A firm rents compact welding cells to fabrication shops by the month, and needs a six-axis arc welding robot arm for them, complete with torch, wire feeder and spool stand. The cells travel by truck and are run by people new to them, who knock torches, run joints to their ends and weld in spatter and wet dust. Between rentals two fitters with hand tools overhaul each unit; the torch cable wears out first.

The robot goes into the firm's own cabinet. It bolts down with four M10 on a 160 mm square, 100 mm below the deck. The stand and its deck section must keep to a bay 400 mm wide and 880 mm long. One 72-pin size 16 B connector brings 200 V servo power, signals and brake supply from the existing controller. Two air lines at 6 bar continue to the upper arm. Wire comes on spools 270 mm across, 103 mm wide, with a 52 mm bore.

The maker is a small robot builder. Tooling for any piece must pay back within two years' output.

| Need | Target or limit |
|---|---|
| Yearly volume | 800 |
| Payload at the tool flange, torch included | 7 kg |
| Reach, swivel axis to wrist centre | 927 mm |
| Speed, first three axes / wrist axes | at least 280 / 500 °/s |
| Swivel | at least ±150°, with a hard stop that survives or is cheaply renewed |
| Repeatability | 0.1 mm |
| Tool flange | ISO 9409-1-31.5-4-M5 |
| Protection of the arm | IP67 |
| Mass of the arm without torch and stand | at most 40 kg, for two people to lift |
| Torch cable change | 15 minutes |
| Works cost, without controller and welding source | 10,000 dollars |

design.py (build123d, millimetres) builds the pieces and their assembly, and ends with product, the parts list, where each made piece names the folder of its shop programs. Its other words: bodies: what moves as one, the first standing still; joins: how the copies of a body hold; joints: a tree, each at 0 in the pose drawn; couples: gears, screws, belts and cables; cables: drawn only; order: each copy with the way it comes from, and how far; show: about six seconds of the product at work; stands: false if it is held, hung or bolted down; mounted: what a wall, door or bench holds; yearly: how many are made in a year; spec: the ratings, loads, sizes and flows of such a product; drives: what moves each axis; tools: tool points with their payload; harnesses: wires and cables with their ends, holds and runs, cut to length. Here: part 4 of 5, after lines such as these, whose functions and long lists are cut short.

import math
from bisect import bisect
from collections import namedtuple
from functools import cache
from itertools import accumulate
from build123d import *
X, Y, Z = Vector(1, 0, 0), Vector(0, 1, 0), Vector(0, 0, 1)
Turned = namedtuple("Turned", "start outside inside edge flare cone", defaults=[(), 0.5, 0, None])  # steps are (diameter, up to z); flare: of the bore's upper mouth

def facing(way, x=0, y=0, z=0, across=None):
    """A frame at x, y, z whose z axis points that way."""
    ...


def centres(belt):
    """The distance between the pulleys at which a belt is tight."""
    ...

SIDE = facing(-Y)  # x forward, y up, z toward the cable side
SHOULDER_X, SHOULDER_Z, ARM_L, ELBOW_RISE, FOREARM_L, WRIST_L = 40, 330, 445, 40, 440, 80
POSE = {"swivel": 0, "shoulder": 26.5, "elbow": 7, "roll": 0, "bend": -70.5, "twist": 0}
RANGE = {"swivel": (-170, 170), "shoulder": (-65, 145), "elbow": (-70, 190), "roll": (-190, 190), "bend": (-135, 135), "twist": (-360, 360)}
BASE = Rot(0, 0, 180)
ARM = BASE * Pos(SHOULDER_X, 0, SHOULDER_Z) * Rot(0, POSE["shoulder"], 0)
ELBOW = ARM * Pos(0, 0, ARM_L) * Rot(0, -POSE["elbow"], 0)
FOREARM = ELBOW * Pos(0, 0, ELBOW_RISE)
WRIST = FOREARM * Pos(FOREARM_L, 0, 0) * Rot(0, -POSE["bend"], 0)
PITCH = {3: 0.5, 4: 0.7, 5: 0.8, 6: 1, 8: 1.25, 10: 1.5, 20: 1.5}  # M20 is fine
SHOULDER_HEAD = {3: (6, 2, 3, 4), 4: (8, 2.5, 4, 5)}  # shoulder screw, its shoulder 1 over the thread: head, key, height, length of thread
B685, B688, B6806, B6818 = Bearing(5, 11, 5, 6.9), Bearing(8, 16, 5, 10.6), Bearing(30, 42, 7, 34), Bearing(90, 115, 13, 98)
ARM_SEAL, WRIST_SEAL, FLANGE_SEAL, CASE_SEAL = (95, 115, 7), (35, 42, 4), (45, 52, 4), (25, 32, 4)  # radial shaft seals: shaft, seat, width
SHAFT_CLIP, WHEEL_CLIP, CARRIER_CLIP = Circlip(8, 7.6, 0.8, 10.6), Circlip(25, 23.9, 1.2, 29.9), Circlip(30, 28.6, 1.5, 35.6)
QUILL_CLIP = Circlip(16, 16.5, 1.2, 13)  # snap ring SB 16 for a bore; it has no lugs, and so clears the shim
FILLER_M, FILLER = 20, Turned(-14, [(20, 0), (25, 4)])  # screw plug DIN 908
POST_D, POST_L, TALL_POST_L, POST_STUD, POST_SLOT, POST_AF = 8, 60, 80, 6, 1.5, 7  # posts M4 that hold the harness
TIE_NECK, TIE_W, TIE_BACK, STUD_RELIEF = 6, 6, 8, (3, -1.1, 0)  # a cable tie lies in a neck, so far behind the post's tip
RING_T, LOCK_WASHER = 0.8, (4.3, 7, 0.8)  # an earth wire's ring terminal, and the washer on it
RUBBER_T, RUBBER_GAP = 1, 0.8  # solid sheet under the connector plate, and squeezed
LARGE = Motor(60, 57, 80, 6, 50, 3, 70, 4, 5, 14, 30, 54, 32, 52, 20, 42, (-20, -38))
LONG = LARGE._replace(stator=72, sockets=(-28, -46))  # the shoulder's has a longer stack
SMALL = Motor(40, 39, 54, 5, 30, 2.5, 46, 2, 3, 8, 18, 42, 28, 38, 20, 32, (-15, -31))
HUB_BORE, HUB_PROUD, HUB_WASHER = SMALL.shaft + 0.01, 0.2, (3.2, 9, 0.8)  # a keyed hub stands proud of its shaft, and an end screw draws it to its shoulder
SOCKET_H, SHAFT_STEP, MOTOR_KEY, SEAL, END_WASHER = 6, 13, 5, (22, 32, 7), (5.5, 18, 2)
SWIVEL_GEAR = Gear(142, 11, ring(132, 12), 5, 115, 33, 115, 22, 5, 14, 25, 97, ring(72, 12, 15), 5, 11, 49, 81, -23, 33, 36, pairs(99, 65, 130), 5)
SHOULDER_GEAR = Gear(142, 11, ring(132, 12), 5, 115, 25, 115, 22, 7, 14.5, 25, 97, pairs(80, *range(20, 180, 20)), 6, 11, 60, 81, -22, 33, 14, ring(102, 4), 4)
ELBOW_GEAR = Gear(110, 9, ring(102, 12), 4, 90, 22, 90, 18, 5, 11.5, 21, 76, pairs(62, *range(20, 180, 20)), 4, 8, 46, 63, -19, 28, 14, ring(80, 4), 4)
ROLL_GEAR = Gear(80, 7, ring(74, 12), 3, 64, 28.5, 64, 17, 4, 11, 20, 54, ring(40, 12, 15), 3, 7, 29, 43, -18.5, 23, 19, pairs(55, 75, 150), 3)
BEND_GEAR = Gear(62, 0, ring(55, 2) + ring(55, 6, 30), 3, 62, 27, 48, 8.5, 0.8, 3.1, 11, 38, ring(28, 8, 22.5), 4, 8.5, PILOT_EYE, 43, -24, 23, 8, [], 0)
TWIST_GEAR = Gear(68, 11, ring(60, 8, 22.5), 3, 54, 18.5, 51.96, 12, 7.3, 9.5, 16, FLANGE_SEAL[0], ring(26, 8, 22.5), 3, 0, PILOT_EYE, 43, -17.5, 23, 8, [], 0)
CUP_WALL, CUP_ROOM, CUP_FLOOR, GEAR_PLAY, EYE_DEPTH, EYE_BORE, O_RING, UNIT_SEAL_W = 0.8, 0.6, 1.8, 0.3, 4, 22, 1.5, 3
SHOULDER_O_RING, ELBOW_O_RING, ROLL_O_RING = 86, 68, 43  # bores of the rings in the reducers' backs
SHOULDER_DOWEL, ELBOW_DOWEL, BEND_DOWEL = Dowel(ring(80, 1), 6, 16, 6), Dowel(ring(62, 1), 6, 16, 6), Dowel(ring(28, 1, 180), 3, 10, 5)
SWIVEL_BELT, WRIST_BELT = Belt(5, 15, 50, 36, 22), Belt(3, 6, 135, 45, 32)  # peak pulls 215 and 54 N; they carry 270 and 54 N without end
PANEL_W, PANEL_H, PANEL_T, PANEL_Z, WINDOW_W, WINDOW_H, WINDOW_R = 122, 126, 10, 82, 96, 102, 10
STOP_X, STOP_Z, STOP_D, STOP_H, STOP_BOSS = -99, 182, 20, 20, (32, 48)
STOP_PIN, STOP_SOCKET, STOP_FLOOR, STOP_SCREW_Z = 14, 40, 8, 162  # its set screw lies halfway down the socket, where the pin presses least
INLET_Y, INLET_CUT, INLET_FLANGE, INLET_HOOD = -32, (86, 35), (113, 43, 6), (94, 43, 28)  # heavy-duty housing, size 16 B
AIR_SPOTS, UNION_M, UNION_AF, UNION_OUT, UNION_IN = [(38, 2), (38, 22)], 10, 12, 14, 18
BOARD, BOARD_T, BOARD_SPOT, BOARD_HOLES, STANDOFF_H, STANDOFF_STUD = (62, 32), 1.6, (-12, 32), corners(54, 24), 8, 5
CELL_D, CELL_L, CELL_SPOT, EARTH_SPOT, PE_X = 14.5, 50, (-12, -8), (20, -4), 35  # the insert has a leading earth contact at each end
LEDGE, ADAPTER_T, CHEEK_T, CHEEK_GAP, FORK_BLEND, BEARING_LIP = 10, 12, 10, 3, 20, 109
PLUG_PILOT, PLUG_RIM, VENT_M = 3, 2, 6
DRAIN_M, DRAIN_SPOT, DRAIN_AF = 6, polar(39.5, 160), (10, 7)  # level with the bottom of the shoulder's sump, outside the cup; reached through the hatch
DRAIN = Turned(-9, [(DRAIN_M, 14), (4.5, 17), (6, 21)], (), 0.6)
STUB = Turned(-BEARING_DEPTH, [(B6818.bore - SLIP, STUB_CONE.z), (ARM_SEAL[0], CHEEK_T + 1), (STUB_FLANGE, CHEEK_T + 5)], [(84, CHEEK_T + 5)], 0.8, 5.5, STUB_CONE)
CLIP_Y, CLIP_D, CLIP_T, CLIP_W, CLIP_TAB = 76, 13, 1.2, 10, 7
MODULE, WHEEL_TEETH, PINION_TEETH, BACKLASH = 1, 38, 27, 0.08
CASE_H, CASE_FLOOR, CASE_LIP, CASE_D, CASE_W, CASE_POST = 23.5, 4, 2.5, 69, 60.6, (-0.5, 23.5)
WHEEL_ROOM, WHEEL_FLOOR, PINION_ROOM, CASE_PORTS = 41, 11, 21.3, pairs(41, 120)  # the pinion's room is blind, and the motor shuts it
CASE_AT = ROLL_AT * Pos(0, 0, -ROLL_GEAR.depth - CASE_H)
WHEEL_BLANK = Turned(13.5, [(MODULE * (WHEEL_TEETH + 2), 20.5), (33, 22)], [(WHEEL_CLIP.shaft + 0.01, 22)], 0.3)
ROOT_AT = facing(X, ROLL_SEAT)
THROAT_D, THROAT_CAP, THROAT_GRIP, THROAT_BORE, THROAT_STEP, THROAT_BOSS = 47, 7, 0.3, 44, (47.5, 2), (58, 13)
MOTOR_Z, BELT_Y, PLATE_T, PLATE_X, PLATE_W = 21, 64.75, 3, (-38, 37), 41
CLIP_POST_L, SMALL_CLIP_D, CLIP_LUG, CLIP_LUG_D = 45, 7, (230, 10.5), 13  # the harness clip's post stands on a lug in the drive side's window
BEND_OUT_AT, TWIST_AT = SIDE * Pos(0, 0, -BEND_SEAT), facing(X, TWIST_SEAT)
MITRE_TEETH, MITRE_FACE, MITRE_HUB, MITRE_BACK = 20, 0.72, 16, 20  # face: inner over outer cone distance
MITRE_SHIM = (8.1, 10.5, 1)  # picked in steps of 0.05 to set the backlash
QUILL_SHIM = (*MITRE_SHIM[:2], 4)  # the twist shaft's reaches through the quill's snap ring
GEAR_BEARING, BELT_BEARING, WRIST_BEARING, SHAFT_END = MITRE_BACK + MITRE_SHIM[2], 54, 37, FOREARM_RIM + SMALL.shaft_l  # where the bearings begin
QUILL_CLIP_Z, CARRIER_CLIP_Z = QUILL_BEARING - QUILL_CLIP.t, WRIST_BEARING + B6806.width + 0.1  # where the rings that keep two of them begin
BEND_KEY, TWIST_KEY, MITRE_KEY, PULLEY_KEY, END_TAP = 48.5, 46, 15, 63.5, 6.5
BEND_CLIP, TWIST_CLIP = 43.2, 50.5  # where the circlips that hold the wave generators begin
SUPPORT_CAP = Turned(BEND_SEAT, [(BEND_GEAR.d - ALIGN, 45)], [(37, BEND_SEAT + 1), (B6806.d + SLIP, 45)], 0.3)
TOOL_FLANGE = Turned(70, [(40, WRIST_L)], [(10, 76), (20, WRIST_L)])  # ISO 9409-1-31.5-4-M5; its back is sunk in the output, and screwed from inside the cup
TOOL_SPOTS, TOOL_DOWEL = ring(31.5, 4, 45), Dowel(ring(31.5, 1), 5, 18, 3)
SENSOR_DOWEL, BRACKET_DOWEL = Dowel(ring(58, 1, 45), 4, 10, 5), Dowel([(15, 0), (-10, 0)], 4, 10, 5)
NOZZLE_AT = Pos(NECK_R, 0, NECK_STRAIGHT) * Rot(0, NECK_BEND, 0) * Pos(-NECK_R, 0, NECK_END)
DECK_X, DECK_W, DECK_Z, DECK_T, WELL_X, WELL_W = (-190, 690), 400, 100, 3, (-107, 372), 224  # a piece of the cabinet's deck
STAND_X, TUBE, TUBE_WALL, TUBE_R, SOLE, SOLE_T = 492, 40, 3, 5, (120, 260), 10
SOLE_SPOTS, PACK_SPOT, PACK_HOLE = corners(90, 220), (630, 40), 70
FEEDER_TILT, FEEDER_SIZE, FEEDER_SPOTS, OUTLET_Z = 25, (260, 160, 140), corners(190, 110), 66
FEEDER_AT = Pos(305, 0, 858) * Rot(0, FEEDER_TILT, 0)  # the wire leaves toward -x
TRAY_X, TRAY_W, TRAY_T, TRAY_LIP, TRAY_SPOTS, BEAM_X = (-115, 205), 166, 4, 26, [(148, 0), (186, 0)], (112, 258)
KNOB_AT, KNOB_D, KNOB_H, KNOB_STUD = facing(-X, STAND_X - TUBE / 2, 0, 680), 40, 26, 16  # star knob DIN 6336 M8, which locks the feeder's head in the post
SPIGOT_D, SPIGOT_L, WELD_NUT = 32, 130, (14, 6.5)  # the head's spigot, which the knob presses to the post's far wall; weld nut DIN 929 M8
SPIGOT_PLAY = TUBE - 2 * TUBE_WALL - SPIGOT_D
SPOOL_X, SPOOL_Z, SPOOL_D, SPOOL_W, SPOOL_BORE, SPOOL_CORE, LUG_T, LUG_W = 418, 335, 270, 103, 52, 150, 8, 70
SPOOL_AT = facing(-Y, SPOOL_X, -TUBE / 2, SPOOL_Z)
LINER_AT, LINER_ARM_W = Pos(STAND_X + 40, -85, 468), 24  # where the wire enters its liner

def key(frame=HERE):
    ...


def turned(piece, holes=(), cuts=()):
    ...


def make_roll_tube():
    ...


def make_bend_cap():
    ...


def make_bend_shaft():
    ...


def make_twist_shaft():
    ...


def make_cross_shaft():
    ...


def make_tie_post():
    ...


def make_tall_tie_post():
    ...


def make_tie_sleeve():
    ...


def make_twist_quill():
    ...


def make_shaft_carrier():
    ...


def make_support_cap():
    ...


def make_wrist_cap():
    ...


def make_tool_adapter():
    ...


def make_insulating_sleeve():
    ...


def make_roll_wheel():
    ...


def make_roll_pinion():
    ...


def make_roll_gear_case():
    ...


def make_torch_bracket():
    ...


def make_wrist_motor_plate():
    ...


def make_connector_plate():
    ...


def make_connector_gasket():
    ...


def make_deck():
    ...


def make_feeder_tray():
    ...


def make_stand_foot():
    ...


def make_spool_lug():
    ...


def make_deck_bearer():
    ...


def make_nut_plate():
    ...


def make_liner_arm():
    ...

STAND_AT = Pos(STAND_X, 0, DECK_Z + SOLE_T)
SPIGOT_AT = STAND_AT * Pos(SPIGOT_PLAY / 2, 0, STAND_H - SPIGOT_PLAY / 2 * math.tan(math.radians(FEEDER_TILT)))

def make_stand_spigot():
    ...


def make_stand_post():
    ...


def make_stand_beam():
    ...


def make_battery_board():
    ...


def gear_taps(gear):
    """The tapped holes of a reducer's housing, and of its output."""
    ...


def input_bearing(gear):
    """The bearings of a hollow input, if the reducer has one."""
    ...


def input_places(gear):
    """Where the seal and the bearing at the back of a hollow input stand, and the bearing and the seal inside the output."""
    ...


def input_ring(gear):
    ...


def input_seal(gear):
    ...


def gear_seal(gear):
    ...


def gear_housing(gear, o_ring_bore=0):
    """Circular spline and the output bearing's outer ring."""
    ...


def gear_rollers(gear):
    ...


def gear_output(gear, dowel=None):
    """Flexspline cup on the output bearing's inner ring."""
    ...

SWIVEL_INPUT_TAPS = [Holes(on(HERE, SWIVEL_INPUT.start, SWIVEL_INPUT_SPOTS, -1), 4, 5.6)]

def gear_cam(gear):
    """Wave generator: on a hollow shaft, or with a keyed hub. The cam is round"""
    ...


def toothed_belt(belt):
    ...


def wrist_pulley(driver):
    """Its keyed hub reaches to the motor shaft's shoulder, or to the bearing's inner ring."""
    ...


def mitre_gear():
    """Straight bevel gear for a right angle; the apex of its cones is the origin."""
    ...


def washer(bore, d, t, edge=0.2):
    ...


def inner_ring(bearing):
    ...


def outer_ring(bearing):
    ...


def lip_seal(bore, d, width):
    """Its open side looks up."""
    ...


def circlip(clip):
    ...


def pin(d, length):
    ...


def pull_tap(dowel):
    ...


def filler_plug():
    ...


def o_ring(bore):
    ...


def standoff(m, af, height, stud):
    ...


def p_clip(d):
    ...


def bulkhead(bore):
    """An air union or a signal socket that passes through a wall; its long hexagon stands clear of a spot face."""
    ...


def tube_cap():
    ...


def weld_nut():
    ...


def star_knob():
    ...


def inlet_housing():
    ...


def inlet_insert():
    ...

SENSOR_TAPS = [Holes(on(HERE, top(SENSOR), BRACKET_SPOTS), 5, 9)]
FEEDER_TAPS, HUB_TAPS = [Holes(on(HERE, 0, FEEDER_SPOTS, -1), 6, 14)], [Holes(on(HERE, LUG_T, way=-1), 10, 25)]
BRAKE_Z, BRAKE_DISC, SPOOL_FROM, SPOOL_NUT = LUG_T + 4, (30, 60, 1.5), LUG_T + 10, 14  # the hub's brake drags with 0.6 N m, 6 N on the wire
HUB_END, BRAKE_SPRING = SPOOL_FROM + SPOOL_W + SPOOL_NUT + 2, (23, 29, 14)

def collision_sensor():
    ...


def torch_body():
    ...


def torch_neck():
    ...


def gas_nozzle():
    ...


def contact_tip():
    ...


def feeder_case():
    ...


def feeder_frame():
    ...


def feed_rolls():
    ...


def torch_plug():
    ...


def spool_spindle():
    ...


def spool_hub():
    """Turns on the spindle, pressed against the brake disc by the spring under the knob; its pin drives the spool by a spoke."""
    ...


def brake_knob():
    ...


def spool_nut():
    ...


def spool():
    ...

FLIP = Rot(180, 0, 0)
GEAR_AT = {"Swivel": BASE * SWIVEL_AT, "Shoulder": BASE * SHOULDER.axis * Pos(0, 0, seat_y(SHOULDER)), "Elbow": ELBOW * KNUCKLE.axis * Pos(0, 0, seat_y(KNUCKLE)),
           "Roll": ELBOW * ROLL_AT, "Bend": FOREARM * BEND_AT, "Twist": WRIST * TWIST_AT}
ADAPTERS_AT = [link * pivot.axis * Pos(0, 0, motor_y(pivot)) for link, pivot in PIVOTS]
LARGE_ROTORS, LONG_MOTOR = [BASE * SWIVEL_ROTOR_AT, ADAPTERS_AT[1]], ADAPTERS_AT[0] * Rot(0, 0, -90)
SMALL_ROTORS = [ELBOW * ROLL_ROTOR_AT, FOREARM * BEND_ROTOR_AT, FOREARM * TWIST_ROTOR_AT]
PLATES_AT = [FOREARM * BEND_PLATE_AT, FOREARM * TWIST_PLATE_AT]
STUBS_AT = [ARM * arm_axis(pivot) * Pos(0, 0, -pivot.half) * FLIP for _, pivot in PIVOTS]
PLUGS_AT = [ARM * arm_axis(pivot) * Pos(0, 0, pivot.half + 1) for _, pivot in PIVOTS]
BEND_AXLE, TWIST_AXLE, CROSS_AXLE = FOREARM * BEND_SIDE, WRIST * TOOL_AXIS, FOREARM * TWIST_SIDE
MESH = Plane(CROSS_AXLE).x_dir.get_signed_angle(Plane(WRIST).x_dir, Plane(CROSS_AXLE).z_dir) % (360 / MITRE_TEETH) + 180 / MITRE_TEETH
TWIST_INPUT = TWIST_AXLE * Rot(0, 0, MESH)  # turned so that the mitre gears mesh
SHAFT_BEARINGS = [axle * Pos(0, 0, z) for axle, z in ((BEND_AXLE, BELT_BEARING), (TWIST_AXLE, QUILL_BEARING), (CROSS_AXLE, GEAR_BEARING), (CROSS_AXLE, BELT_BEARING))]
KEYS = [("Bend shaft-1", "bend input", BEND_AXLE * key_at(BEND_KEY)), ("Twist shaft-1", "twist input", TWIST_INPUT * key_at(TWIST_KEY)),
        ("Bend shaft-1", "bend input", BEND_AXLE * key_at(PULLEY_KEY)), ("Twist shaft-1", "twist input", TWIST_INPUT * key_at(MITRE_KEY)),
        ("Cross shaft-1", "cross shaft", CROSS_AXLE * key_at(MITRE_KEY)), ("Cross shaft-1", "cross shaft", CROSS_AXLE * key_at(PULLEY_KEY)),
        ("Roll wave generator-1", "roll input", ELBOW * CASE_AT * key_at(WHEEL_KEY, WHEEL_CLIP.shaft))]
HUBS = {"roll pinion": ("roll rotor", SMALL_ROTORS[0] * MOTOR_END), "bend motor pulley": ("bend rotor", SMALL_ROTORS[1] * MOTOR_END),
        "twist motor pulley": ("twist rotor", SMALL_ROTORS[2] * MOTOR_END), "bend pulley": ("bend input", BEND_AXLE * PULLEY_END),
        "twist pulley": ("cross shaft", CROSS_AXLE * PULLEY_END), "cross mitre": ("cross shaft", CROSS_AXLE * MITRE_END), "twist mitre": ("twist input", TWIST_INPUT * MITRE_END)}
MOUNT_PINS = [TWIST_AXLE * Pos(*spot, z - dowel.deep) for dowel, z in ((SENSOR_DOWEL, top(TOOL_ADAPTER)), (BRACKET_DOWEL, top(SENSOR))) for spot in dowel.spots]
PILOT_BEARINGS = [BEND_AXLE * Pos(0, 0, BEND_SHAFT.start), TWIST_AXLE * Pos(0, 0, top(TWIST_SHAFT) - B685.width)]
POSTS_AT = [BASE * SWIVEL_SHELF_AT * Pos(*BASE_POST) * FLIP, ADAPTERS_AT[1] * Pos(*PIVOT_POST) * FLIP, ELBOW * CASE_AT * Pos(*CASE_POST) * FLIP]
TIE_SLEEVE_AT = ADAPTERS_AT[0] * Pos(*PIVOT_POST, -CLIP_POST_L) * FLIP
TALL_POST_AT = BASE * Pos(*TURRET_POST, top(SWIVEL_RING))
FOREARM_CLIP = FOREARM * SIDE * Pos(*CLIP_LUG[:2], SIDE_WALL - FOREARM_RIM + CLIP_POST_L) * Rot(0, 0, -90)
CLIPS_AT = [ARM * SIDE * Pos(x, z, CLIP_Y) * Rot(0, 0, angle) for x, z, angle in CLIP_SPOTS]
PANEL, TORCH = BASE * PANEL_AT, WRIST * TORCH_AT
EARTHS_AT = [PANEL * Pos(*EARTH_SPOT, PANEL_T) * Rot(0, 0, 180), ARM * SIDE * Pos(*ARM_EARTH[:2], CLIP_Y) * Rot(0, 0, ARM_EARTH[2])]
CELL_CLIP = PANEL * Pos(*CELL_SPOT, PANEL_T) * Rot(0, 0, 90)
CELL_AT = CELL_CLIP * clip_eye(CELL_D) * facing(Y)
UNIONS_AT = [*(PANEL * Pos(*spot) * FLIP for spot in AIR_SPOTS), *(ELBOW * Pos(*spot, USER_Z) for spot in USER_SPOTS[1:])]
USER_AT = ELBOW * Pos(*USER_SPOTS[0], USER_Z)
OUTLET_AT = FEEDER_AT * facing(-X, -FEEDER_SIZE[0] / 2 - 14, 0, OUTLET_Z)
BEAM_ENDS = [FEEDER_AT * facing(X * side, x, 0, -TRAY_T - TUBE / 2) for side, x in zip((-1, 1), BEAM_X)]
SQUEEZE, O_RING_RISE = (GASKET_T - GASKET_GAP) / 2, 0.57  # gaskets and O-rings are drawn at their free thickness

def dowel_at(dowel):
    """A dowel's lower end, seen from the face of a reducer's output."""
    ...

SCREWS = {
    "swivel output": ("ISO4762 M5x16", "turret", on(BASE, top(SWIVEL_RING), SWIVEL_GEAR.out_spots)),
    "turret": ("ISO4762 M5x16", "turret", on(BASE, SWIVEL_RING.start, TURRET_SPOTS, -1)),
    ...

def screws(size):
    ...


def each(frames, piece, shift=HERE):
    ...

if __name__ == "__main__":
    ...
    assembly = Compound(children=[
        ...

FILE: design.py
        *each(STUBS_AT, outer_ring(B6818), Pos(0, 0, STUB.start)),  # Arm bearing outer
        *each(STUBS_AT, lip_seal(*ARM_SEAL), Pos(0, 0, -ARM_SEAL[2])),  # Arm seal
        *each(PLUGS_AT, filler_plug(), Pos(0, 0, CHEEK_T + PLUG_RIM)),  # Filler plug

        GEAR_AT["Roll"] * gear_housing(ROLL_GEAR, ROLL_O_RING),  # Roll circular spline-1
        GEAR_AT["Roll"] * gear_rollers(ROLL_GEAR),  # Roll crossed rollers-1
        GEAR_AT["Roll"] * gear_seal(ROLL_GEAR),  # Roll output seal-1
        FOREARM * ROOT_AT * gear_output(ROLL_GEAR),  # Roll flexspline-1
        GEAR_AT["Roll"] * gear_cam(ROLL_GEAR),  # Roll wave generator-1
        GEAR_AT["Roll"] * input_places(ROLL_GEAR)[0] * input_seal(ROLL_GEAR),  # Roll input seal-1
        GEAR_AT["Roll"] * input_places(ROLL_GEAR)[1] * input_ring(ROLL_GEAR),  # Roll input bearing-1
        GEAR_AT["Roll"] * input_places(ROLL_GEAR)[2] * input_ring(ROLL_GEAR),  # Roll front bearing-1
        GEAR_AT["Roll"] * input_places(ROLL_GEAR)[3] * input_seal(ROLL_GEAR),  # Roll front seal-1
        ELBOW * CASE_AT * make_roll_gear_case(),  # Roll gear case-1
        ELBOW * CASE_AT * make_roll_wheel(),  # Roll wheel-1

        ELBOW * CASE_AT * Pos(0, 0, WHEEL_BLANK.start - WHEEL_CLIP.t) * circlip(WHEEL_CLIP),  # Wheel circlip-1
        ELBOW * CASE_AT * Pos(0, 0, WHEEL_FLOOR - CASE_SEAL[2]) * lip_seal(*CASE_SEAL),  # Gear case seal-1
        ELBOW * CASE_AT * Pos(0, 0, CASE_H + O_RING_RISE) * o_ring(ROLL_O_RING),  # Roll O-ring-1
        SMALL_ROTORS[0] * make_roll_pinion(),  # Roll pinion-1
        ELBOW * CASE_AT * make_roll_tube(),  # Roll tube-1

        *each(PLATES_AT, make_wrist_motor_plate()),  # Wrist motor plate
        GEAR_AT["Bend"] * gear_housing(BEND_GEAR),  # Bend circular spline-1
        GEAR_AT["Bend"] * gear_rollers(BEND_GEAR),  # Bend crossed rollers-1
        GEAR_AT["Bend"] * gear_seal(BEND_GEAR),  # Bend output seal-1
        WRIST * BEND_OUT_AT * gear_output(BEND_GEAR, BEND_DOWEL),  # Bend flexspline-1
        WRIST * BEND_OUT_AT * Pos(0, 0, BEND_GEAR.out_z) * dowel_at(BEND_DOWEL) * pin(*BEND_DOWEL[1:3]),  # Bend dowel-1
        GEAR_AT["Bend"] * gear_cam(BEND_GEAR),  # Bend wave generator-1
        BEND_AXLE * make_bend_cap(),  # Bend cap-1
        BEND_AXLE * make_bend_shaft(),  # Bend shaft-1
        *each([BEND_AXLE, CROSS_AXLE], wrist_pulley(False), Pos(0, 0, BELT_Y)),  # Wrist pulley
        *each([BEND_AXLE, CROSS_AXLE], wrist_pulley(True), Pos(centres(WRIST_BELT), 0, BELT_Y)),  # Wrist motor pulley
        *each([BEND_AXLE, CROSS_AXLE], toothed_belt(WRIST_BELT), Pos(0, 0, BELT_Y)),  # Wrist belt
        CROSS_AXLE * make_support_cap(),  # Support cap-1
        CROSS_AXLE * Pos(0, 0, SUPPORT_CAP.inside[0][1] + WRIST_SEAL[2]) * FLIP * lip_seal(*WRIST_SEAL),  # Wrist seal-1
        CROSS_AXLE * Pos(0, 0, WRIST_BEARING) * inner_ring(B6806),  # Wrist bearing inner-1
        CROSS_AXLE * Pos(0, 0, WRIST_BEARING) * outer_ring(B6806),  # Wrist bearing outer-1
        WRIST * SIDE * make_shaft_carrier(),  # Shaft carrier-1
        WRIST * SIDE * Pos(0, 0, CARRIER_CLIP_Z) * circlip(CARRIER_CLIP),  # Carrier circlip-1
        CROSS_AXLE * make_cross_shaft(),  # Cross shaft-1
        *each([CROSS_AXLE, TWIST_INPUT], mitre_gear()),  # Mitre gear
        CROSS_AXLE * Pos(0, 0, MITRE_BACK) * washer(*MITRE_SHIM, 0.05),  # Mitre shim-1
        TWIST_INPUT * Pos(0, 0, MITRE_BACK) * washer(*QUILL_SHIM, 0.05),  # Quill shim-1
        TWIST_INPUT * make_twist_shaft(),  # Twist shaft-1
        TWIST_AXLE * make_twist_quill(),  # Twist quill-1
        TWIST_AXLE * Pos(0, 0, QUILL_CLIP_Z) * circlip(QUILL_CLIP),  # Quill snap ring-1
        GEAR_AT["Twist"] * gear_housing(TWIST_GEAR),  # Twist circular spline-1
        GEAR_AT["Twist"] * gear_rollers(TWIST_GEAR),  # Twist crossed rollers-1
        GEAR_AT["Twist"] * Pos(0, 0, TWIST_GEAR.out_z) * FLIP * lip_seal(*FLANGE_SEAL),  # Twist output seal-1
        GEAR_AT["Twist"] * gear_output(TWIST_GEAR, TOOL_DOWEL),  # Twist flexspline-1
        GEAR_AT["Twist"] * Rot(0, 0, MESH) * gear_cam(TWIST_GEAR),  # Twist wave generator-1
        TWIST_AXLE * make_wrist_cap(),  # Wrist cap-1
        *each(SHAFT_BEARINGS, inner_ring(B688)),  # Shaft bearing inner
        *each(SHAFT_BEARINGS, outer_ring(B688)),  # Shaft bearing outer
        *each(PILOT_BEARINGS, inner_ring(B685)),  # Pilot bearing inner
        *each(PILOT_BEARINGS, outer_ring(B685)),  # Pilot bearing outer
        *each([frame for *_, frame in KEYS], key()),  # Key
        *each([frame for _, frame in HUBS.values()], washer(*HUB_WASHER, 0.05)),  # Hub washer
        *each([BEND_AXLE * Pos(0, 0, BEND_CLIP), TWIST_INPUT * Pos(0, 0, TWIST_CLIP)], circlip(SHAFT_CLIP)),  # Shaft circlip

        PANEL * make_connector_plate(),  # Connector plate-1
        PANEL * Pos(0, 0, PANEL_T - (RUBBER_T - RUBBER_GAP) / 2) * make_connector_gasket(),  # Connector gasket-1
        PANEL * Pos(0, INLET_Y) * inlet_housing(),  # Inlet housing-1
        PANEL * Pos(0, INLET_Y) * inlet_insert(),  # Inlet insert-1
        *each([PANEL * Pos(*BOARD_SPOT) * Pos(*spot, PANEL_T) for spot in BOARD_HOLES], standoff(3, 5.5, STANDOFF_H, STANDOFF_STUD)),  # Board standoff
        PANEL * Pos(*BOARD_SPOT, PANEL_T + STANDOFF_H) * make_battery_board(),  # Battery board-1
        CELL_AT * turned(Turned(-CELL_L / 2, [(CELL_D, CELL_L / 2)])),  # Backup cell-1
        CELL_CLIP * p_clip(CELL_D),  # Cell clip-1
        *each(CLIPS_AT, p_clip(CLIP_D)),  # Harness clip
        *each(POSTS_AT, make_tie_post()),  # Tie post
        TALL_POST_AT * make_tall_tie_post(),  # Tall tie post-1
        *each([FOREARM_CLIP, TIE_SLEEVE_AT], standoff(4, POST_AF, CLIP_POST_L, POST_STUD), Pos(0, 0, -CLIP_POST_L)),  # Clip post
        TIE_SLEEVE_AT * make_tie_sleeve(),  # Tie sleeve-1
        FOREARM_CLIP * p_clip(SMALL_CLIP_D),  # Forearm clip-1
        *each(UNIONS_AT, bulkhead(4)),  # Air union
        *each(EARTHS_AT, washer(*LOCK_WASHER), Pos(0, 0, RING_T)),  # Lock washer
        USER_AT * bulkhead(6),  # User socket-1

        TWIST_AXLE * Pos(0, 0, TOOL_FLANGE.start) * dowel_at(TOOL_DOWEL) * pin(*TOOL_DOWEL[1:3]),  # Tool pin-1
        *each(MOUNT_PINS, pin(*SENSOR_DOWEL[1:3])),  # Mount dowel
        TWIST_AXLE * make_tool_adapter(),  # Tool adapter-1
        TWIST_AXLE * collision_sensor(),  # Collision sensor-1
        WRIST * make_torch_bracket(),  # Torch bracket-1
        TORCH * make_insulating_sleeve(),  # Insulating sleeve-1
        TORCH * torch_body(),  # Torch body-1
        TORCH * torch_neck(),  # Torch neck-1
        TORCH * NOZZLE_AT * gas_nozzle(),  # Gas nozzle-1
        TORCH * NOZZLE_AT * contact_tip(),  # Contact tip-1

        Pos(0, 0, DECK_Z) * make_deck(),  # Deck-1
        *each([Pos(STAND_X + x, 0, DECK_Z - DECK_T) for x, _ in SOLE_SPOTS[:2]], make_deck_bearer()),  # Deck bearer
        STAND_AT * Pos(0, 0, -SOLE_T) * make_stand_foot(),  # Stand foot-1
        STAND_AT * make_stand_post(),  # Stand post-1
        FEEDER_AT * Pos(0, 0, -TRAY_T - TUBE / 2) * make_stand_beam(),  # Stand beam-1
        SPIGOT_AT * make_stand_spigot(),  # Stand spigot-1
        KNOB_AT * weld_nut(),  # Weld nut-1
        KNOB_AT * Pos(0, 0, KNOB_STUD - TUBE_WALL - SPIGOT_PLAY) * star_knob(),  # Star knob-1
        *each(BEAM_ENDS, tube_cap()),  # Tube cap
        FEEDER_AT * make_feeder_tray(),  # Feeder tray-1
        FEEDER_AT * Pos(0, 0, -TRAY_T - TUBE_WALL - SOLE_T) * make_nut_plate(),  # Nut plate-1
        FEEDER_AT * feeder_case(),  # Feeder-1
        FEEDER_AT * feeder_frame(),  # Feeder window frame-1
        FEEDER_AT * SIDE * Pos(0, OUTLET_Z, FEEDER_SIZE[1] / 2 - 32) * feed_rolls(),  # Feed rolls-1
        OUTLET_AT * torch_plug(),  # Feeder outlet-1
        LINER_AT * make_liner_arm(),  # Liner arm-1
        LINER_AT * Pos(0, 0, LUG_T) * bulkhead(4),  # Liner inlet-1
        SPOOL_AT * make_spool_lug(),  # Spool lug-1
        SPOOL_AT * spool_spindle(),  # Spool spindle-1
        SPOOL_AT * Pos(0, 0, BRAKE_Z) * washer(*BRAKE_DISC),  # Spool brake disc-1
        SPOOL_AT * spool_hub(),  # Spool hub-1
        SPOOL_AT * Pos(0, 0, HUB_END - BRAKE_SPRING[2]) * washer(*BRAKE_SPRING),  # Spool brake spring-1
        SPOOL_AT * Pos(0, 0, HUB_END) * brake_knob(),  # Spool brake knob-1
        SPOOL_AT * Pos(0, 0, SPOOL_FROM + SPOOL_W) * spool_nut(),  # Spool nut-1
        SPOOL_AT * Pos(0, 0, SPOOL_FROM) * spool(),  # Spool-1
        SPOOL_AT * Pos(0, 0, SPOOL_FROM + 5) * washer(SPOOL_CORE + 8, 190, SPOOL_W - 10),  # Spool wire-1

        *screws("ISO4026 M4x4"),  # Set screw M4x4
        *screws("ISO4762 M3x6"),  # Screw M3x6
        *screws("ISO4762 M3x8"),  # Screw M3x8
        *screws("ISO4762 M3x10"),  # Screw M3x10
        *screws("ISO4762 M3x12"),  # Screw M3x12
        *screws("ISO4762 M3x16"),  # Screw M3x16
        *screws("ISO4762 M3x20"),  # Screw M3x20
        *screws("ISO4762 M3x30"),  # Screw M3x30
        *screws("ISO4762 M3x35"),  # Screw M3x35
        *screws("ISO4762 M4x10"),  # Screw M4x10
        *screws("ISO4762 M4x12"),  # Screw M4x12
        *screws("ISO4762 M4x16"),  # Screw M4x16
        *screws("ISO4762 M4x20"),  # Screw M4x20
        *screws("ISO4762 M4x22"),  # Screw M4x22
        *screws("ISO4762 M4x50"),  # Screw M4x50
        *screws("ISO4762 M5x12"),  # Screw M5x12
        *screws("ISO4762 M5x16"),  # Screw M5x16
        *screws("ISO4762 M5x20"),  # Screw M5x20
        *screws("ISO4762 M5x40"),  # Screw M5x40
        *screws("ISO4762 M5x45"),  # Screw M5x45
        *screws("ISO4762 M6x8"),  # Screw M6x8
        *screws("ISO4762 M6x14"),  # Screw M6x14
        *screws("ISO4762 M6x16"),  # Screw M6x16
        *screws("ISO4762 M6x20"),  # Screw M6x20
        *screws("ISO4762 M8x16"),  # Screw M8x16
        *screws("ISO4762 M8x25"),  # Screw M8x25
        *screws("ISO4762 M10x30"),  # Screw M10x30
        *screws("SHOULDER M3x3"),  # Cover screw M3x3
        *screws("SHOULDER M3x4"),  # Cover screw M3x4
        *screws("SHOULDER M4x4"),  # Cover screw M4x4
        *screws("ISO7380 M3x6"),  # Button screw M3x6
        *screws("ISO7380 M4x6"),  # Button screw M4x6
        *screws("ISO7380 M4x8"),  # Button screw M4x8
        *screws("ISO7380 M4x12"),  # Button screw M4x12
        *screws("ISO7380 M5x12"),  # Button screw M5x12
    ])


# ---------------------------------------------------------------- the product
def screw_name(size):
    standard, thread = size.split()
    return {"ISO4762": "Screw ", "ISO7380": "Button screw ", "ISO4026": "Set screw ", "SHOULDER": "Cover screw "}[standard] + thread


def screw_copies():
    """The copies' names in each ring of screws."""
    copies, count = {}, {}
    for job, (size, _, seat) in SCREWS.items():
        first = count.get(size, 0)
        count[size] = first + len(seat.points)
        copies[job] = [f"{screw_name(size)}-{k + 1}" for k in range(first, count[size])]
    return copies


COPIES = screw_copies()


def made(material, finish, *names):
    return {name: {"folder": name.lower().replace(" ", "_"), "material": material, "finish": finish} for name in names}


def bought(name, material, finish, grams, taps=(), threads=(), **more):
    tapped = [{"male": False, "d": holes.d, "pitch": PITCH[holes.d], "from": point, "to": point - holes.seat.out * holes.depth} for holes in taps for point in holes.seat.points]
    return {"bought": name, "material": material, "finish": finish, "grams": grams, **({"threads": [*tapped, *threads]} if tapped or threads else {}), **more}


def thread(male, d, z0, z1, pitch=None):
    return {"male": male, "d": d, "pitch": pitch or PITCH[d], "from": [0, 0, z0], "to": [0, 0, z1]}


def screw_piece(size):
    if size.startswith("ISO"):
        return {"bought": size}
    m, length = map(int, size.split(" M")[1].split("x"))
    return bought(f"hexagon socket shoulder screw M{m}, shoulder {m + 1} x {length}", "stainless steel", "stainless steel", round(0.04 * m ** 3, 1),
                  threads=[thread(True, m, -length, -length - SHOULDER_HEAD[m][3])])


def motor_pieces(size, name, grams, threads=()):
    return {f"{size} motor case": bought(name, "aluminium", "black paint", 0.15 * grams), f"{size} motor stator": bought(name, "electrical steel", "copper", 0.32 * grams),
            f"{size} motor rotor": bought(name, "steel", "bright steel", 0.2 * grams, threads=threads), f"{size} motor brake": bought(name, "steel", "blackened steel", 0.27 * grams),
            f"{size} motor encoder": bought(name, "PBT-GF30", "#8a1c1c plastic", 0.06 * grams)}


def gear_pieces(axis, gear, name, grams, finish="grey steel"):
    name, (housing, output) = f"strain wave reducer with crossed roller bearing, {name}", gear_taps(gear)
    ends = ("input", "front") if input_bearing(gear) else ()
    return {f"{axis} circular spline": bought(name, "alloy steel", finish, 0.622 * grams, housing), f"{axis} crossed rollers": bought(name, "bearing steel", "chrome", 0.008 * grams),
            f"{axis} flexspline": bought(name, "alloy steel", "bright steel", (0.23 - 0.01 * len(ends)) * grams, output),
            f"{axis} wave generator": bought(name, "bearing steel", "blackened steel", 0.14 * grams, SWIVEL_INPUT_TAPS if gear is SWIVEL_GEAR else ()),
            **{f"{axis} {end} bearing": bought(name, "bearing steel", "ground steel", 0.01 * grams) for end in ends},
            **{f"{axis} {end} seal": bought(name, "rubber FKM", "black rubber", 0.001 * grams) for end in (*ends, "output") if gear is not TWIST_GEAR}}


def seal_piece(size, grams):
    return bought("radial shaft seal {} x {} x {}".format(*size), "rubber FKM", "brown rubber", grams)


def belt_pieces(axis, belt, grams):
    form = f"HTD {belt.pitch}M, for a belt {belt.width} wide"
    return {f"{axis} belt": bought(f"timing belt HTD {belt.pitch}M, {belt.width} wide, endless, {belt.pitch * belt.teeth} long", "rubber", "black rubber", round(0.85 * belt.width), flexible=True),
            f"{axis} pulley": bought(f"timing pulley {form}, {belt.driven} teeth, finished bore", "aluminium 6061", "aluminium", grams),
            f"{axis} motor pulley": bought(f"motor timing pulley {form}, {belt.driver} teeth, keyed bore", "aluminium 6061", "aluminium", 0.55 * grams)}


def bearing_pieces(piece, name, grams):
    return {f"{piece} inner": bought(name, "bearing steel", "ground steel", 0.4 * grams), f"{piece} outer": bought(name, "bearing steel", "ground steel", 0.6 * grams)}


def one(*names, k=1):
    return [f"{name}-{k}" for name in names]


def several(name, *numbers):
    return [f"{name}-{k}" for k in numbers]


def motor_fixed(size, k):
    return one(*(f"{size} motor {part}" for part in ("case", "stator", "brake", "encoder")), k=k)


def gear_parts(axis, *parts):
    return [f"{axis} {part}-1" for part in parts if "reducer" in PIECES.get(f"{axis} {part}", {}).get("bought", "")]


def gear_fixed(axis):
    return gear_parts(axis, "circular spline", "crossed rollers", "output seal", "input bearing", "input seal")


def gear_moving(axis):
    return gear_parts(axis, "flexspline", "front bearing", "front seal")


def motor_unit(size, k):
    return [*motor_fixed(size, k), f"{size} motor rotor-{k}"]


def gear_unit(axis):
    return [*gear_fixed(axis), *gear_moving(axis), f"{axis} wave generator-1"]


def bearing_unit(piece, k=1):
    return one(f"{piece} bearing inner", f"{piece} bearing outer", k=k)


def at(frame, x=0, y=0, z=0):
    return [round(v, 4) for v in (frame * Pos(x, y, z)).position]


def way(frame, x=0, y=0, z=0):
    return [round(v, 6) for v in (frame * Pos(x, y, z)).position - frame.position]


BLUE, BLACK = "#0b41b8 paint", "black paint"
TORCH_NAME, FEEDER_NAME = "robot MIG torch 350 A, air cooled, 22 degree neck", "four-roll MIG feed unit 24 V 100 W with gas valve and central torch connector"
SPOOL_NAME, HUB_NAME, INLET_NAME = "spool D270 of steel welding wire 1.0, part used", "spool hub with friction brake", "heavy-duty bulkhead connector 16 B, 72 pins and leading PE contacts, 10 A 250 V"
PIECES = {
    **made("aluminium A356", BLUE, "Base", "Turret", "Lower arm", "Elbow housing", "Forearm", "Wrist housing"),
    **made("PC-ABS V0", "#0b41b8 plastic", "Drive cover", "Cable cover", "Elbow cover", "Forearm cover"),
    **made("foam", "black rubber", "Arm gasket", "Elbow gasket", "Forearm gasket", "Turret gasket", "Base gasket"),  # nitrile with closed cells
    **made("rubber NBR", "black rubber", "Connector gasket"),
    **made("aluminium 6061-T6", BLUE, "Swivel ring", "Wrist cap", "Connector plate"),
    **made("aluminium 6061-T6", "aluminium", "Shoulder adapter", "Elbow adapter", "Shoulder plug", "Elbow plug", "Bearing stub", "Roll gear case", "Bend cap", "Support cap",
           "Shaft carrier", "Twist quill", "Swivel motor plate", "Tool adapter", "Torch bracket"),
    **made("aluminium 5052-H32", BLUE, "Turret cover", "Base lid"),
    **made("aluminium 5052-H32", "aluminium", "Feeder tray"),
    **made("steel C45", "bright steel", "Bend shaft", "Twist shaft", "Cross shaft", "Tool flange"),
    **made("alloy steel 42CrMo4", BLUE, "Stop dog"),  # bar as sold, quenched and tempered
    **made("stainless steel 304", "stainless steel", "Stop pin"),  # bright drawn bar
    **made("case-hardening steel 16MnCr5", "blackened steel", "Roll wheel", "Roll pinion"),
    **{name: {**piece, "threads": [thread(True, 4, STUD_RELIEF[1], -POST_STUD)]} for name, piece in made("free-cutting steel 11SMnPb30", "zinc steel", "Tie post", "Tall tie post").items()},
    **made("free-cutting steel 11SMnPb30", "zinc steel", "Tie sleeve"),
    **made("acetal (POM)", "white plastic", "Swivel tube", "Roll tube"),
    **made("phenolic laminate", "black plastic", "Insulating sleeve"),
    **made("mild steel S235", "zinc steel", "Wrist motor plate", "Nut plate"),
    **made("mild steel S235", BLACK, "Stand foot", "Stand post", "Stand beam", "Stand spigot", "Spool lug", "Liner arm"),
    **made("mild steel S235", "#a9b3b8 paint", "Deck", "Deck bearer"),
    **made("FR4", "green plastic", "Battery board"),
    **motor_pieces("Large", "AC servo motor 200 V 400 W, 1.27 N m (4.46 peak), 7000 rpm, frame 60, keyed shaft with oil seal and seal collar, 24 V brake, absolute encoder", 1450,
                   [thread(False, 5, LARGE.shaft_l, LARGE.shaft_l - 12)]),
    **motor_pieces("Long", "AC servo motor 200 V 600 W, 1.91 N m (6.69 peak), 7000 rpm, frame 60, keyed shaft with oil seal and seal collar, 24 V brake, absolute encoder", 1900,
                   [thread(False, 5, LONG.shaft_l, LONG.shaft_l - 12)]),
    **motor_pieces("Small", "AC servo motor 200 V 100 W, 0.32 N m (1.11 peak), 7000 rpm, frame 40, keyed shaft with oil seal, 24 V brake, absolute encoder", 550,
                   [thread(False, 3, SMALL.shaft_l, SMALL.shaft_l - END_TAP)]),
    **gear_pieces("Swivel", SWIVEL_GEAR, "closed hollow unit 32, 50 to 1, 76 N m (216 peak), 4800 rpm, bore 36", 3640),
    **gear_pieces("Shoulder", SHOULDER_GEAR, "high-torque unit 32 for an oil bath, 120 to 1, 178 N m (459 peak), 7000 rpm", 3100),
    **gear_pieces("Elbow", ELBOW_GEAR, "high-torque unit 25, 80 to 1, 82 N m (178 peak), 5600 rpm", 1500),
    **gear_pieces("Roll", ROLL_GEAR, "closed high-torque hollow unit 17, 50 to 1, 21 N m (44 peak), 7300 rpm, bore 19", 800),
    **gear_pieces("Bend", BEND_GEAR, "high-torque unit 17, 50 to 1, 21 N m (44 peak), 7300 rpm", 500),
    **gear_pieces("Twist", TWIST_GEAR, "unit 17, 30 to 1, 12 N m on average (16 peak), 7300 rpm", 430, BLUE),
    **belt_pieces("Swivel", SWIVEL_BELT, 66),
    **belt_pieces("Wrist", WRIST_BELT, 26),
    **bearing_pieces("Arm bearing", "sealed ball bearing 6818-2RS, 90 x 115 x 13", 280),
    **bearing_pieces("Wrist bearing", "sealed ball bearing 6806-2RS, 30 x 42 x 7", 26),
    **bearing_pieces("Shaft bearing", "sealed ball bearing 688-2RS, 8 x 16 x 5", 4),  # their lips keep the grease from the belts
    **{f"Pilot bearing {part}": {"bought": "BEARING 685"} for part in ("inner", "outer")},
    **{f"{axis} O-ring": {"bought": f"ORING {bore}x{O_RING}"} for axis, bore in (("Shoulder", SHOULDER_O_RING), ("Elbow", ELBOW_O_RING), ("Roll", ROLL_O_RING))},
    **{name: {"bought": f"ISO2338 {dowel.d}x{dowel.length}"} for name, dowel in (("Bend dowel", BEND_DOWEL), ("Tool pin", TOOL_DOWEL), ("Mount dowel", SENSOR_DOWEL))},
    **{name: bought(f"hardened pull dowel ISO 8735 {dowel.d} x {dowel.length}, with a vent flat", "bearing steel", "ground steel", 2.8, [pull_tap(dowel)])
       for name, dowel in (("Shoulder dowel", SHOULDER_DOWEL), ("Elbow dowel", ELBOW_DOWEL))},
    **{screw_name(size): screw_piece(size) for size, _, _ in SCREWS.values()},
    "Mitre gear": bought("hardened straight mitre gear, module 1, 20 teeth, keyed bore 8", "steel", "blackened steel", 16),
    "Mitre shim": bought("ground shim ring 8 x 10.5 x 1", "steel", "ground steel", 0.3),
    "Quill shim": bought("ground shim ring 8 x 10.5 x 4", "steel", "ground steel", 1.1),
    "Key": bought("parallel key DIN 6885 A 2 x 2 x 8", "steel C45", "bright steel", 0.24),
    "Lip seal": seal_piece(SEAL, 6),
    "Arm seal": seal_piece(ARM_SEAL, 35),
    "Wrist seal": seal_piece(WRIST_SEAL, 3),
    "Twist output seal": seal_piece(FLANGE_SEAL, 4),
    "Gear case seal": seal_piece(CASE_SEAL, 2),
    "Filler plug": bought("screw plug DIN 908 M20 x 1.5 with bonded seal", "steel", "zinc steel", 43, threads=[thread(True, FILLER_M, 0, FILLER.start)]),
    "Drain nipple": bought("oil drain screw M6 with hose nipple and sealing ring", "steel", "zinc steel", 8, threads=[thread(True, DRAIN_M, 0, DRAIN.start)]),
    "Shaft circlip": bought("external circlip DIN 471 8 x 0.8", "spring steel", "blackened steel", 0.2, flexible=True),
    "Wheel circlip": bought("external circlip DIN 471 25 x 1.2", "spring steel", "blackened steel", 1.9, flexible=True),
    "Carrier circlip": bought("external circlip DIN 471 30 x 1.5", "spring steel", "blackened steel", 3.3, flexible=True),
    "Quill snap ring": bought("internal circlip without lugs, snap ring SB 16 x 1.2", "spring steel", "blackened steel", 0.7, flexible=True),
    "Hub washer": bought("large washer ISO 7093 M3", "steel", "zinc steel", 0.35),
    "End washer": bought("extra large washer ISO 7094 M5", "steel", "zinc steel", 3.6),
    "Spacer": bought("aluminium spacer 10 x 5.3 x 30", "aluminium", "aluminium", 4.6),
    "Stop buffer": bought(f"polyurethane buffer sleeve {STOP_D} x {STOP_PIN} x {STOP_H}, 90 Shore A", "TPU", "black rubber", 4),
    "Throat plug": bought(f"sealing end cap VK {THROAT_D} x {THROAT_CAP}, rubber over a steel cup, for an H8 bore", "rubber NBR", "black rubber", 17),
    "Tube cap": bought("ribbed end cap for square tube 40 x 3", "LDPE", "black plastic", 8),
    "Weld nut": bought("hexagon weld nut DIN 929 M8", "mild steel S235", BLACK, 6, threads=[thread(False, 8, 0, WELD_NUT[1])]),
    "Star knob": bought(f"star knob screw DIN 6336, {KNOB_D} across, steel stud M8 x {KNOB_STUD}", "steel", "black plastic", 28, threads=[thread(True, 8, 0, -KNOB_STUD)]),
    "Clip post": bought("hexagon standoff M4 x 45, stud 6", "steel", "zinc steel", 14, threads=[thread(True, 4, 0, -POST_STUD), thread(False, 4, CLIP_POST_L, CLIP_POST_L - 8)]),
    "Forearm clip": bought(f"nylon P-clip {SMALL_CLIP_D}", "PA6", "white plastic", 0.6),
    "Board standoff": bought("hexagon standoff M3 x 8, stud 5", "brass", "brass", 1.6, threads=[thread(True, 3, 0, -STANDOFF_STUD), thread(False, 3, STANDOFF_H, STANDOFF_H - 6)]),
    "Harness clip": bought(f"nylon P-clip {CLIP_D}", "PA6", "white plastic", 1),
    "Cell clip": bought(f"nylon P-clip {CELL_D}", "PA6", "white plastic", 1.2),
    "Backup cell": bought("lithium cell ER14505, 3.6 V 2.4 Ah, with leads", "steel", "#5a2d82 plastic", 19),
    "Inlet housing": bought(INLET_NAME, "aluminium", "grey paint", 150),
    "Inlet insert": bought(INLET_NAME, "PC", "light grey plastic", 90),
    "Air union": bought("bulkhead push-in union for 4 mm hose, M10, with sealing ring", "brass", "nickel", 11, threads=[thread(True, UNION_M, 0, 3 - UNION_IN)]),

    "User socket": bought("sealed panel socket, 4 pins, 1 A 50 V, M10, with a JST GH header behind", "brass", "nickel", 12, threads=[thread(True, UNION_M, 0, 3 - UNION_IN)]),
    "Lock washer": bought("serrated safety washer M4, pressed flat", "spring steel", "zinc steel", 0.15),
    "Collision sensor": bought("spring-loaded torch mount with collision release, 70 x 62", "aluminium", "aluminium", 600, SENSOR_TAPS),
    "Torch body": bought(TORCH_NAME, "PA6-GF30", "black plastic", 380),
    "Torch neck": bought(TORCH_NAME, "brass", "chrome", 170),
    "Gas nozzle": bought(TORCH_NAME, "copper", "nickel", 70),
    "Contact tip": bought(TORCH_NAME, "copper", "copper", 30),
    "Feeder": bought(FEEDER_NAME, "PA6-GF30", "#34373d plastic", 5200, FEEDER_TAPS),
    "Feeder window frame": bought(FEEDER_NAME, "PC", "light grey plastic", 20),
    "Feed rolls": bought(FEEDER_NAME, "steel", "blackened steel", 440),
    "Feeder outlet": bought(FEEDER_NAME, "PA6-GF30", "black plastic", 340),
    "Liner inlet": bought("insulating wire inlet nipple for a liner, M10", "PA6-GF30", "black plastic", 2, threads=[thread(True, UNION_M, 0, 3 - UNION_IN)]),
    "Spool spindle": bought(HUB_NAME, "steel", "zinc steel", 450, HUB_TAPS),
    "Spool brake disc": bought(HUB_NAME, "phenolic laminate", "black plastic", 4),
    "Spool brake spring": bought(HUB_NAME, "spring steel", "zinc steel", 14),
    "Spool hub": bought(HUB_NAME, "PA6-GF30", "black plastic", 300, threads=[thread(True, 50, SPOOL_FROM + SPOOL_W - 2, HUB_END - 1, 3)]),
    "Spool brake knob": bought(HUB_NAME, "PA6", "#d8321e plastic", 18),
    "Spool nut": bought("spool retaining nut M50 x 3", "PA6", "black plastic", 30, threads=[thread(False, 50, 0, SPOOL_NUT, 3)]),
    "Spool": bought(SPOOL_NAME, "PS", "black plastic", 740),
    "Spool wire": bought(SPOOL_NAME, "steel", "copper", 5000),
}

BODIES = {
    "base": one("Base"),
    "turret": [*one("Turret", "Turret cover", "Turret gasket", "Arm seal", "Swivel ring", "Swivel tube", "Shoulder adapter", "Shoulder O-ring", "Lip seal", "Arm bearing outer"),
               *gear_moving("Swivel"), *gear_fixed("Shoulder"), *motor_fixed("Long", 1), *one("Stop dog", "Drain nipple", "Tall tie post", "Tie sleeve"), "Clip post-2"],
    "lower arm": [*one("Lower arm", "Drive cover", "Cable cover", "Shoulder flexspline", "Elbow flexspline", "Shoulder plug", "Elbow plug", "Shoulder dowel", "Elbow dowel"), "Lock washer-2",
                  *(copy for k in (1, 2) for copy in one("Arm gasket", "Bearing stub", "Arm bearing inner", "Filler plug", "Harness clip", k=k))],
    "elbow": [*one("Elbow housing", "Elbow cover", "Elbow gasket", "Elbow adapter", "Elbow O-ring", "Roll gear case", "Roll tube", "Roll O-ring", "Gear case seal", "User socket"),
              *one("Lip seal", "Arm seal", "Arm bearing outer", k=2),
              *gear_fixed("Elbow"), *gear_fixed("Roll"), *motor_fixed("Large", 2), *motor_fixed("Small", 1), *several("Tie post", 2, 3), *several("Air union", 3, 4)],
    "forearm": [*one("Forearm", "Throat plug", "Wrist seal", "Bend cap", "Support cap", "Wrist bearing outer", "Shaft bearing outer", "Clip post", "Forearm clip"),
                *gear_moving("Roll"), *gear_fixed("Bend"),
                *(copy for k in (1, 2) for copy in one("Forearm cover", "Forearm gasket", "Wrist motor plate", "Wrist belt", k=k) + motor_fixed("Small", k + 1))],
    "wrist": [*one("Wrist housing", "Bend flexspline", "Wrist bearing inner", "Shaft carrier", "Twist quill", "Wrist cap", "Pilot bearing outer", "Bend dowel", "Twist output seal"),
              *gear_fixed("Twist"), *several("Shaft bearing outer", 2, 3, 4), *one("Carrier circlip", "Quill snap ring")],
    "flange": [*one("Tool flange", "Twist flexspline", "Tool pin", "Tool adapter", "Collision sensor", "Torch bracket", "Insulating sleeve", "Torch body", "Torch neck", "Gas nozzle",
                    "Contact tip"), "Pilot bearing outer-2", *several("Mount dowel", 1, 2, 3)],
    "swivel input": one("Swivel wave generator", "Swivel pulley"),
    "swivel rotor": [*one("Large motor rotor", "Swivel motor pulley"), "End washer-3"],
    "shoulder rotor": ["Long motor rotor-1", "Shoulder wave generator-1", "End washer-1"],
    "elbow rotor": ["Large motor rotor-2", "Elbow wave generator-1", "End washer-2"],
    "roll input": one("Roll wave generator", "Roll wheel", "Wheel circlip"),
    "roll rotor": one("Small motor rotor", "Roll pinion"),
    "bend input": one("Bend shaft", "Bend wave generator", "Wrist pulley", "Shaft circlip", "Shaft bearing inner", "Pilot bearing inner"),
    "bend rotor": ["Small motor rotor-2", "Wrist motor pulley-1"],
    "twist input": [*one("Twist shaft", "Twist wave generator", "Quill shim"), *one("Mitre gear", "Shaft circlip", "Shaft bearing inner", "Pilot bearing inner", k=2)],
    "cross shaft": [*one("Cross shaft", "Mitre gear", "Mitre shim"), "Wrist pulley-2", *several("Shaft bearing inner", 3, 4)],
    "twist rotor": ["Small motor rotor-3", "Wrist motor pulley-2"],
    "spool": one("Spool hub", "Spool nut", "Spool", "Spool wire"),
}
for job, (_, carrier, _) in SCREWS.items():
    BODIES[carrier] += COPIES[job]
for k, (_, carrier, _) in enumerate(KEYS, 1):
    BODIES[carrier].append(f"Key-{k}")
for k, (carrier, _) in enumerate(HUBS.values(), 1):
    BODIES[carrier].append(f"Hub washer-{k}")

# The one ring of each bearing that is pressed, and each seal, dowel and pin, with their seats
TIGHT_RINGS = {"Arm bearing outer-1": "Turret", "Arm bearing outer-2": "Elbow housing", "Wrist bearing inner-1": "Shaft carrier", "Shaft bearing outer-1": "Bend cap",
               "Shaft bearing outer-2": "Twist quill", "Shaft bearing outer-3": "Shaft carrier", "Shaft bearing inner-4": "Cross shaft",
               "Pilot bearing inner-1": "Bend shaft", "Pilot bearing inner-2": "Twist shaft"}
SEALS = {"Lip seal-1": "Shoulder adapter", "Lip seal-2": "Elbow adapter", "Arm seal-1": "Turret", "Arm seal-2": "Elbow housing", "Gear case seal-1": "Roll gear case",
         "Wrist seal-1": "Support cap", "Twist output seal-1": "Wrist cap"}
PINS = {"Stop buffer-1": "Stop pin", "Shoulder dowel-1": "Lower arm", "Elbow dowel-1": "Lower arm", "Bend dowel-1": "Wrist housing",
        "Tool pin-1": "Tool flange", "Mount dowel-1": "Tool adapter", "Mount dowel-2": "Collision sensor", "Mount dowel-3": "Collision sensor"}
JOINS = [
    ["Swivel tube-1", "Swivel ring-1", "snap"], ["Roll tube-1", "Roll gear case-1", "snap"], ["Shoulder plug-1", "Lower arm-1", "press"], ["Elbow plug-1", "Lower arm-1", "press"],
    # Seals, keys and pins are sold oversize, and drawn at their nominal sizes
    *([copy, f"{seat}-1", "press"] for copy, seat in {**TIGHT_RINGS, **SEALS, **PINS}.items()), *([f"Key-{k}", shaft, "press"] for k, (shaft, *_) in enumerate(KEYS, 1)),
    ["Shaft circlip-1", "Bend shaft-1", "snap"], ["Shaft circlip-2", "Twist shaft-1", "snap"], ["Wheel circlip-1", "Roll wave generator-1", "snap"],
    ["Carrier circlip-1", "Shaft carrier-1", "snap"], ["Quill snap ring-1", "Twist quill-1", "snap"],
    ["Bend wave generator-1", "Bend shaft-1", "press"], ["Twist wave generator-1", "Twist shaft-1", "press"],
    ["Throat plug-1", "Forearm-1", "press"], ["Backup cell-1", "Cell clip-1", "clamp"], ["Insulating sleeve-1", "Torch bracket-1", "clamp"], ["Torch body-1", "Insulating sleeve-1", "clamp"],
    *([piece, "Stand post-1", "weld"] for piece in one("Stand foot", "Weld nut", "Spool lug", "Liner arm")), ["Stand spigot-1", "Stand beam-1", "weld"],
    *([bearer, "Deck-1", "weld"] for bearer in several("Deck bearer", 1, 2)),
    *([cap, "Stand beam-1", "press"] for cap in several("Tube cap", 1, 2)),
]


def hinge(name, parent, frame, child=None):
    """A hinge about a frame's z axis; the six main axes have their ranges, counted from the pose."""
    travel = {"range": [end - POSE[name] for end in RANGE[name]]} if name in RANGE else {}
    return {"name": name, "type": "hinge", "on": parent, "moves": child or name, "at": at(frame), "axis": way(frame, z=1), **travel}


JOINTS = [
    hinge("swivel", "base", GEAR_AT["Swivel"], "turret"), hinge("shoulder", "turret", ARM * facing(Y), "lower arm"), hinge("elbow", "lower arm", ELBOW * SIDE, "elbow"),
    hinge("roll", "elbow", GEAR_AT["Roll"], "forearm"), hinge("bend", "forearm", WRIST * SIDE, "wrist"), hinge("twist", "wrist", TWIST_AXLE * Pos(0, 0, WRIST_L), "flange"),
    hinge("swivel input", "base", GEAR_AT["Swivel"]), hinge("swivel rotor", "base", LARGE_ROTORS[0]),
    hinge("shoulder rotor", "turret", ADAPTERS_AT[0]), hinge("elbow rotor", "elbow", ADAPTERS_AT[1]),
    hinge("roll input", "elbow", GEAR_AT["Roll"]), hinge("roll rotor", "elbow", SMALL_ROTORS[0]),
    hinge("bend input", "forearm", GEAR_AT["Bend"]), hinge("bend rotor", "forearm", SMALL_ROTORS[1] * FLIP),
    hinge("twist input", "wrist", GEAR_AT["Twist"]), hinge("cross shaft", "wrist", SHAFT_BEARINGS[2]), hinge("twist rotor", "forearm", SMALL_ROTORS[2]),
    {**hinge("spool", "base", SPOOL_AT * Pos(0, 0, SPOOL_FROM + SPOOL_W / 2)), "holds_by": one("Spool brake disc", "Spool hub")},
]
COUPLES = [
    *({"follows": f"{axis.lower()} {shaft}", "drive": axis.lower(), "ratio": -ratio, "between": one(f"{axis} wave generator", f"{axis} flexspline"), "unit": True}
      for axis, shaft, ratio in (("Swivel", "input", 50), ("Shoulder", "rotor", 120), ("Roll", "input", 50), ("Bend", "input", 50), ("Twist", "input", 30))),
    {"follows": "elbow rotor", "drive": "elbow", "ratio": -80, "between": one("Elbow wave generator", "Elbow circular spline"), "unit": True},
    {"follows": "swivel rotor", "drive": "swivel input", "between": one("Swivel motor pulley", "Swivel pulley"), "belt": "Swivel belt-1"},
    {"follows": "roll rotor", "drive": "roll input", "ratio": -WHEEL_TEETH / PINION_TEETH, "between": one("Roll pinion", "Roll wheel")},
    {"follows": "bend rotor", "drive": "bend input", "between": one("Wrist motor pulley", "Wrist pulley"), "belt": "Wrist belt-1"},
    {"follows": "cross shaft", "drive": "twist input", "ratio": -1, "between": several("Mitre gear", 1, 2)},
    {"follows": "twist rotor", "drive": "cross shaft", "between": one("Wrist motor pulley", "Wrist pulley", k=2), "belt": "Wrist belt-2"},
]


def drive(joint, size, k, rated, peak, speed, **more):
    return {"joint": joint, "by": one(f"{size} motor case", f"{size} motor rotor", k=k), "rated": rated, "peak": peak, "speed": speed, "brake": True, **more}


# Overall ratios 81.8, 120, 80, 70.4, 70.3 and 42.2, at 70 to 76%; the amplifiers keep the peaks within the reducers' limits.
# The controller holds the swivel to 300 degrees a second, so that the stop pin can take an overrun.
# At top speed the wave generators turn at 2500, 6300, 5470, 4580, 4580 and 5000 rpm. The shoulder's is too fast for grease and runs in oil; the others are greased.
# By friction alone (0.12) the dowelled outputs of shoulder, elbow, bend and twist hold 780, 310, 70 and 54 N m.
DRIVES = [drive("swivel", "Large", 1, 72, 216, 300), drive("shoulder", "Long", 1, 172, 400, 315), drive("elbow", "Large", 2, 76, 160, 410),
          drive("roll", "Small", 1, 17, 44, 550), drive("bend", "Small", 2, 17, 44, 550), drive("twist", "Small", 3, 10, 16, 1000, **{"with": "bend"})]


# ---------------------------------------------------------------- order of assembly
def put(copies, frame=None, z=0):
    """A step: the copies come from z away along the frame's z axis."""
    copies = [copies] if isinstance(copies, str) else copies
    return {"put": copies, **({"from": way(frame, z=math.copysign(1, z)), "travel": abs(z)} if z else {})}


def tighten(job, travel=60):
    return {"put": COPIES[job], "from": SCREWS[job][2].out, "travel": travel}


def lay_on(belt):
    return {"put": [belt], "in_place": "wound"}  # endless: slipped over the pulleys while slack, and tensioned by the motor's slots


def bench(name, steps, frame=None, z=0):
    """A group that is built aside, and the step that brings it in."""
    return [{"group": name, "steps": steps}, put("@" + name, frame, z)]


def reducer_steps(axis, k, *fittings):
    frame, name = ADAPTERS_AT[k - 1], axis.lower()
    return [*bench(f"{name} reducer", [put(f"{axis} adapter-1"), put(f"Lip seal-{k}", frame, -30), put(f"{axis} O-ring-1", frame, 30), put(gear_unit(axis), frame, 40),
                                       tighten(f"{name} adapter"), *(put(copy, frame, -30) for copy in fittings)], frame, 120),
            tighten(f"{name} reducer"), put(bearing_unit("Arm", k), frame, -40), put(f"Arm seal-{k}", frame, -30)]


def pivot_steps(axis, k, size, harness_post):
    """Plug and dowel locate the arm on the output before any screw is tightened."""
    frame, name = ADAPTERS_AT[k - 1], axis.lower()
    return [put(f"{axis} plug-1", frame, 50), put(f"{axis} dowel-1", frame, 50), tighten(f"{name} output"), put(harness_post, frame, -130),
            *bench(f"{name} motor with its leads", [put(motor_unit(size, k))], frame, -160), tighten(f"{name} motor", 130),
            put(f"End washer-{k}", frame, 80), tighten(f"{name} cam", 90), put(f"Filler plug-{k}", frame, 50), tighten(f"{name} vent"),
            put(f"Bearing stub-{k}", frame, -80), tighten(f"{name} stub")]


def fit_key(k):
    return put(f"Key-{k}", KEYS[k - 1][2], 12)


def fit_hub(copy, job):
    """A keyed hub, its washer and its end screw."""
    frame = HUBS[job][1]
    return [put(copy, frame, 30), put(f"Hub washer-{list(HUBS).index(job) + 1}", frame, 20), tighten(job, 30)]


def wrist_motor_steps(axis, k):
    """The motor is plugged outside, to the tails of the wrist's harness, and then goes in."""
    frame, name = PLATES_AT[k - 1], axis.lower()
    return [*bench(f"{name} motor", [put(f"Wrist motor plate-{k}"), put(motor_unit("Small", k + 1), frame, -40), tighten(f"{name} motor", 110),
                                     *fit_hub(f"Wrist motor pulley-{k}", f"{name} motor pulley")], frame, 120),
            *fit_hub(f"Wrist pulley-{k}", f"{name} pulley"), lay_on(f"Wrist belt-{k}"), tighten(f"{name} motor plate")]


ROLL_WAY_OUT = [way(ELBOW, x=-25), way(ELBOW, z=-4), way(ELBOW, x=-170)]  # out of its seat, and back over the elbow's drive
ORDER = [
    *bench("swivel", [
        put("Base-1"), put("Stop pin-1", BASE, 70), tighten("stop pin"), put("Stop buffer-1", BASE, 30),
        *bench("turret", [put(gear_unit("Swivel")), put("Swivel ring-1", BASE, 30), tighten("swivel output"), put("Swivel tube-1", BASE, 110), put("Tall tie post-1", BASE, 30),
                          put("Turret-1", BASE, 120), tighten("turret", 100), put("Stop dog-1", BASE, -80), tighten("stop dog", 100),
                          put("Swivel pulley-1", BASE, -40), tighten("swivel pulley")], BASE, 100),
        tighten("swivel reducer", 210),
        # With the base upside down, the belt is dropped over its pulley; the motor's pulley enters the loop through the plate, which is then drawn tight in its slots
        put("Swivel belt-1", BASE, -170), put(several("Spacer", 1, 2, 3, 4), BASE, -170), put("Swivel motor plate-1", BASE, -150), tighten("swivel motor plate", 180),
        *bench("swivel motor", [put(motor_unit("Large", 1)), put("Swivel motor pulley-1", BASE, 40), put("End washer-3", BASE, 20), tighten("swivel motor pulley")], BASE, -170),
        tighten("swivel motor", 150), put("Tie post-1", BASE, -130)]),
    *reducer_steps("Shoulder", 1, "Drain nipple-1"), put("Lower arm-1", ARM, 220), *pivot_steps("Shoulder", 1, "Long", "Clip post-2"),
    *bench("elbow", [
        put("Elbow housing-1"),
        *bench("roll reducer", [put(gear_unit("Roll")), put("Roll O-ring-1", GEAR_AT["Roll"], -30), fit_key(7), put("Roll wheel-1", GEAR_AT["Roll"], -30),
                                put("Wheel circlip-1", GEAR_AT["Roll"], -20)], GEAR_AT["Roll"], 90), tighten("roll reducer"),
        {"group": "roll gear case", "steps": [put("Roll gear case-1"), put("Gear case seal-1", GEAR_AT["Roll"], 30), tighten("roll grease")]},
        {"put": ["@roll gear case"], "path": ROLL_WAY_OUT}, tighten("roll gear case", 180),
        put("Roll tube-1", GEAR_AT["Roll"], -220), put("User socket-1", ELBOW, 50),
        *reducer_steps("Elbow", 2)], ARM, 220),
    *pivot_steps("Elbow", 2, "Large", "Tie post-2"), put("Tie post-3", GEAR_AT["Roll"], -160),
    put("Forearm-1", GEAR_AT["Roll"], 40), {"put": COPIES["roll output"], "path": [way(FOREARM, x=150), way(FOREARM, y=110)]},  # their key comes through the throat
    {"put": ["Throat plug-1"], "path": [way(FOREARM, x=20), way(FOREARM, z=90)]},
    put("Clip post-1", FOREARM_CLIP, 130), {"put": ["Forearm clip-1"], "path": [way(FOREARM, y=-10), way(FOREARM, x=15), way(FOREARM, y=-80)]}, tighten("forearm clip", 90),
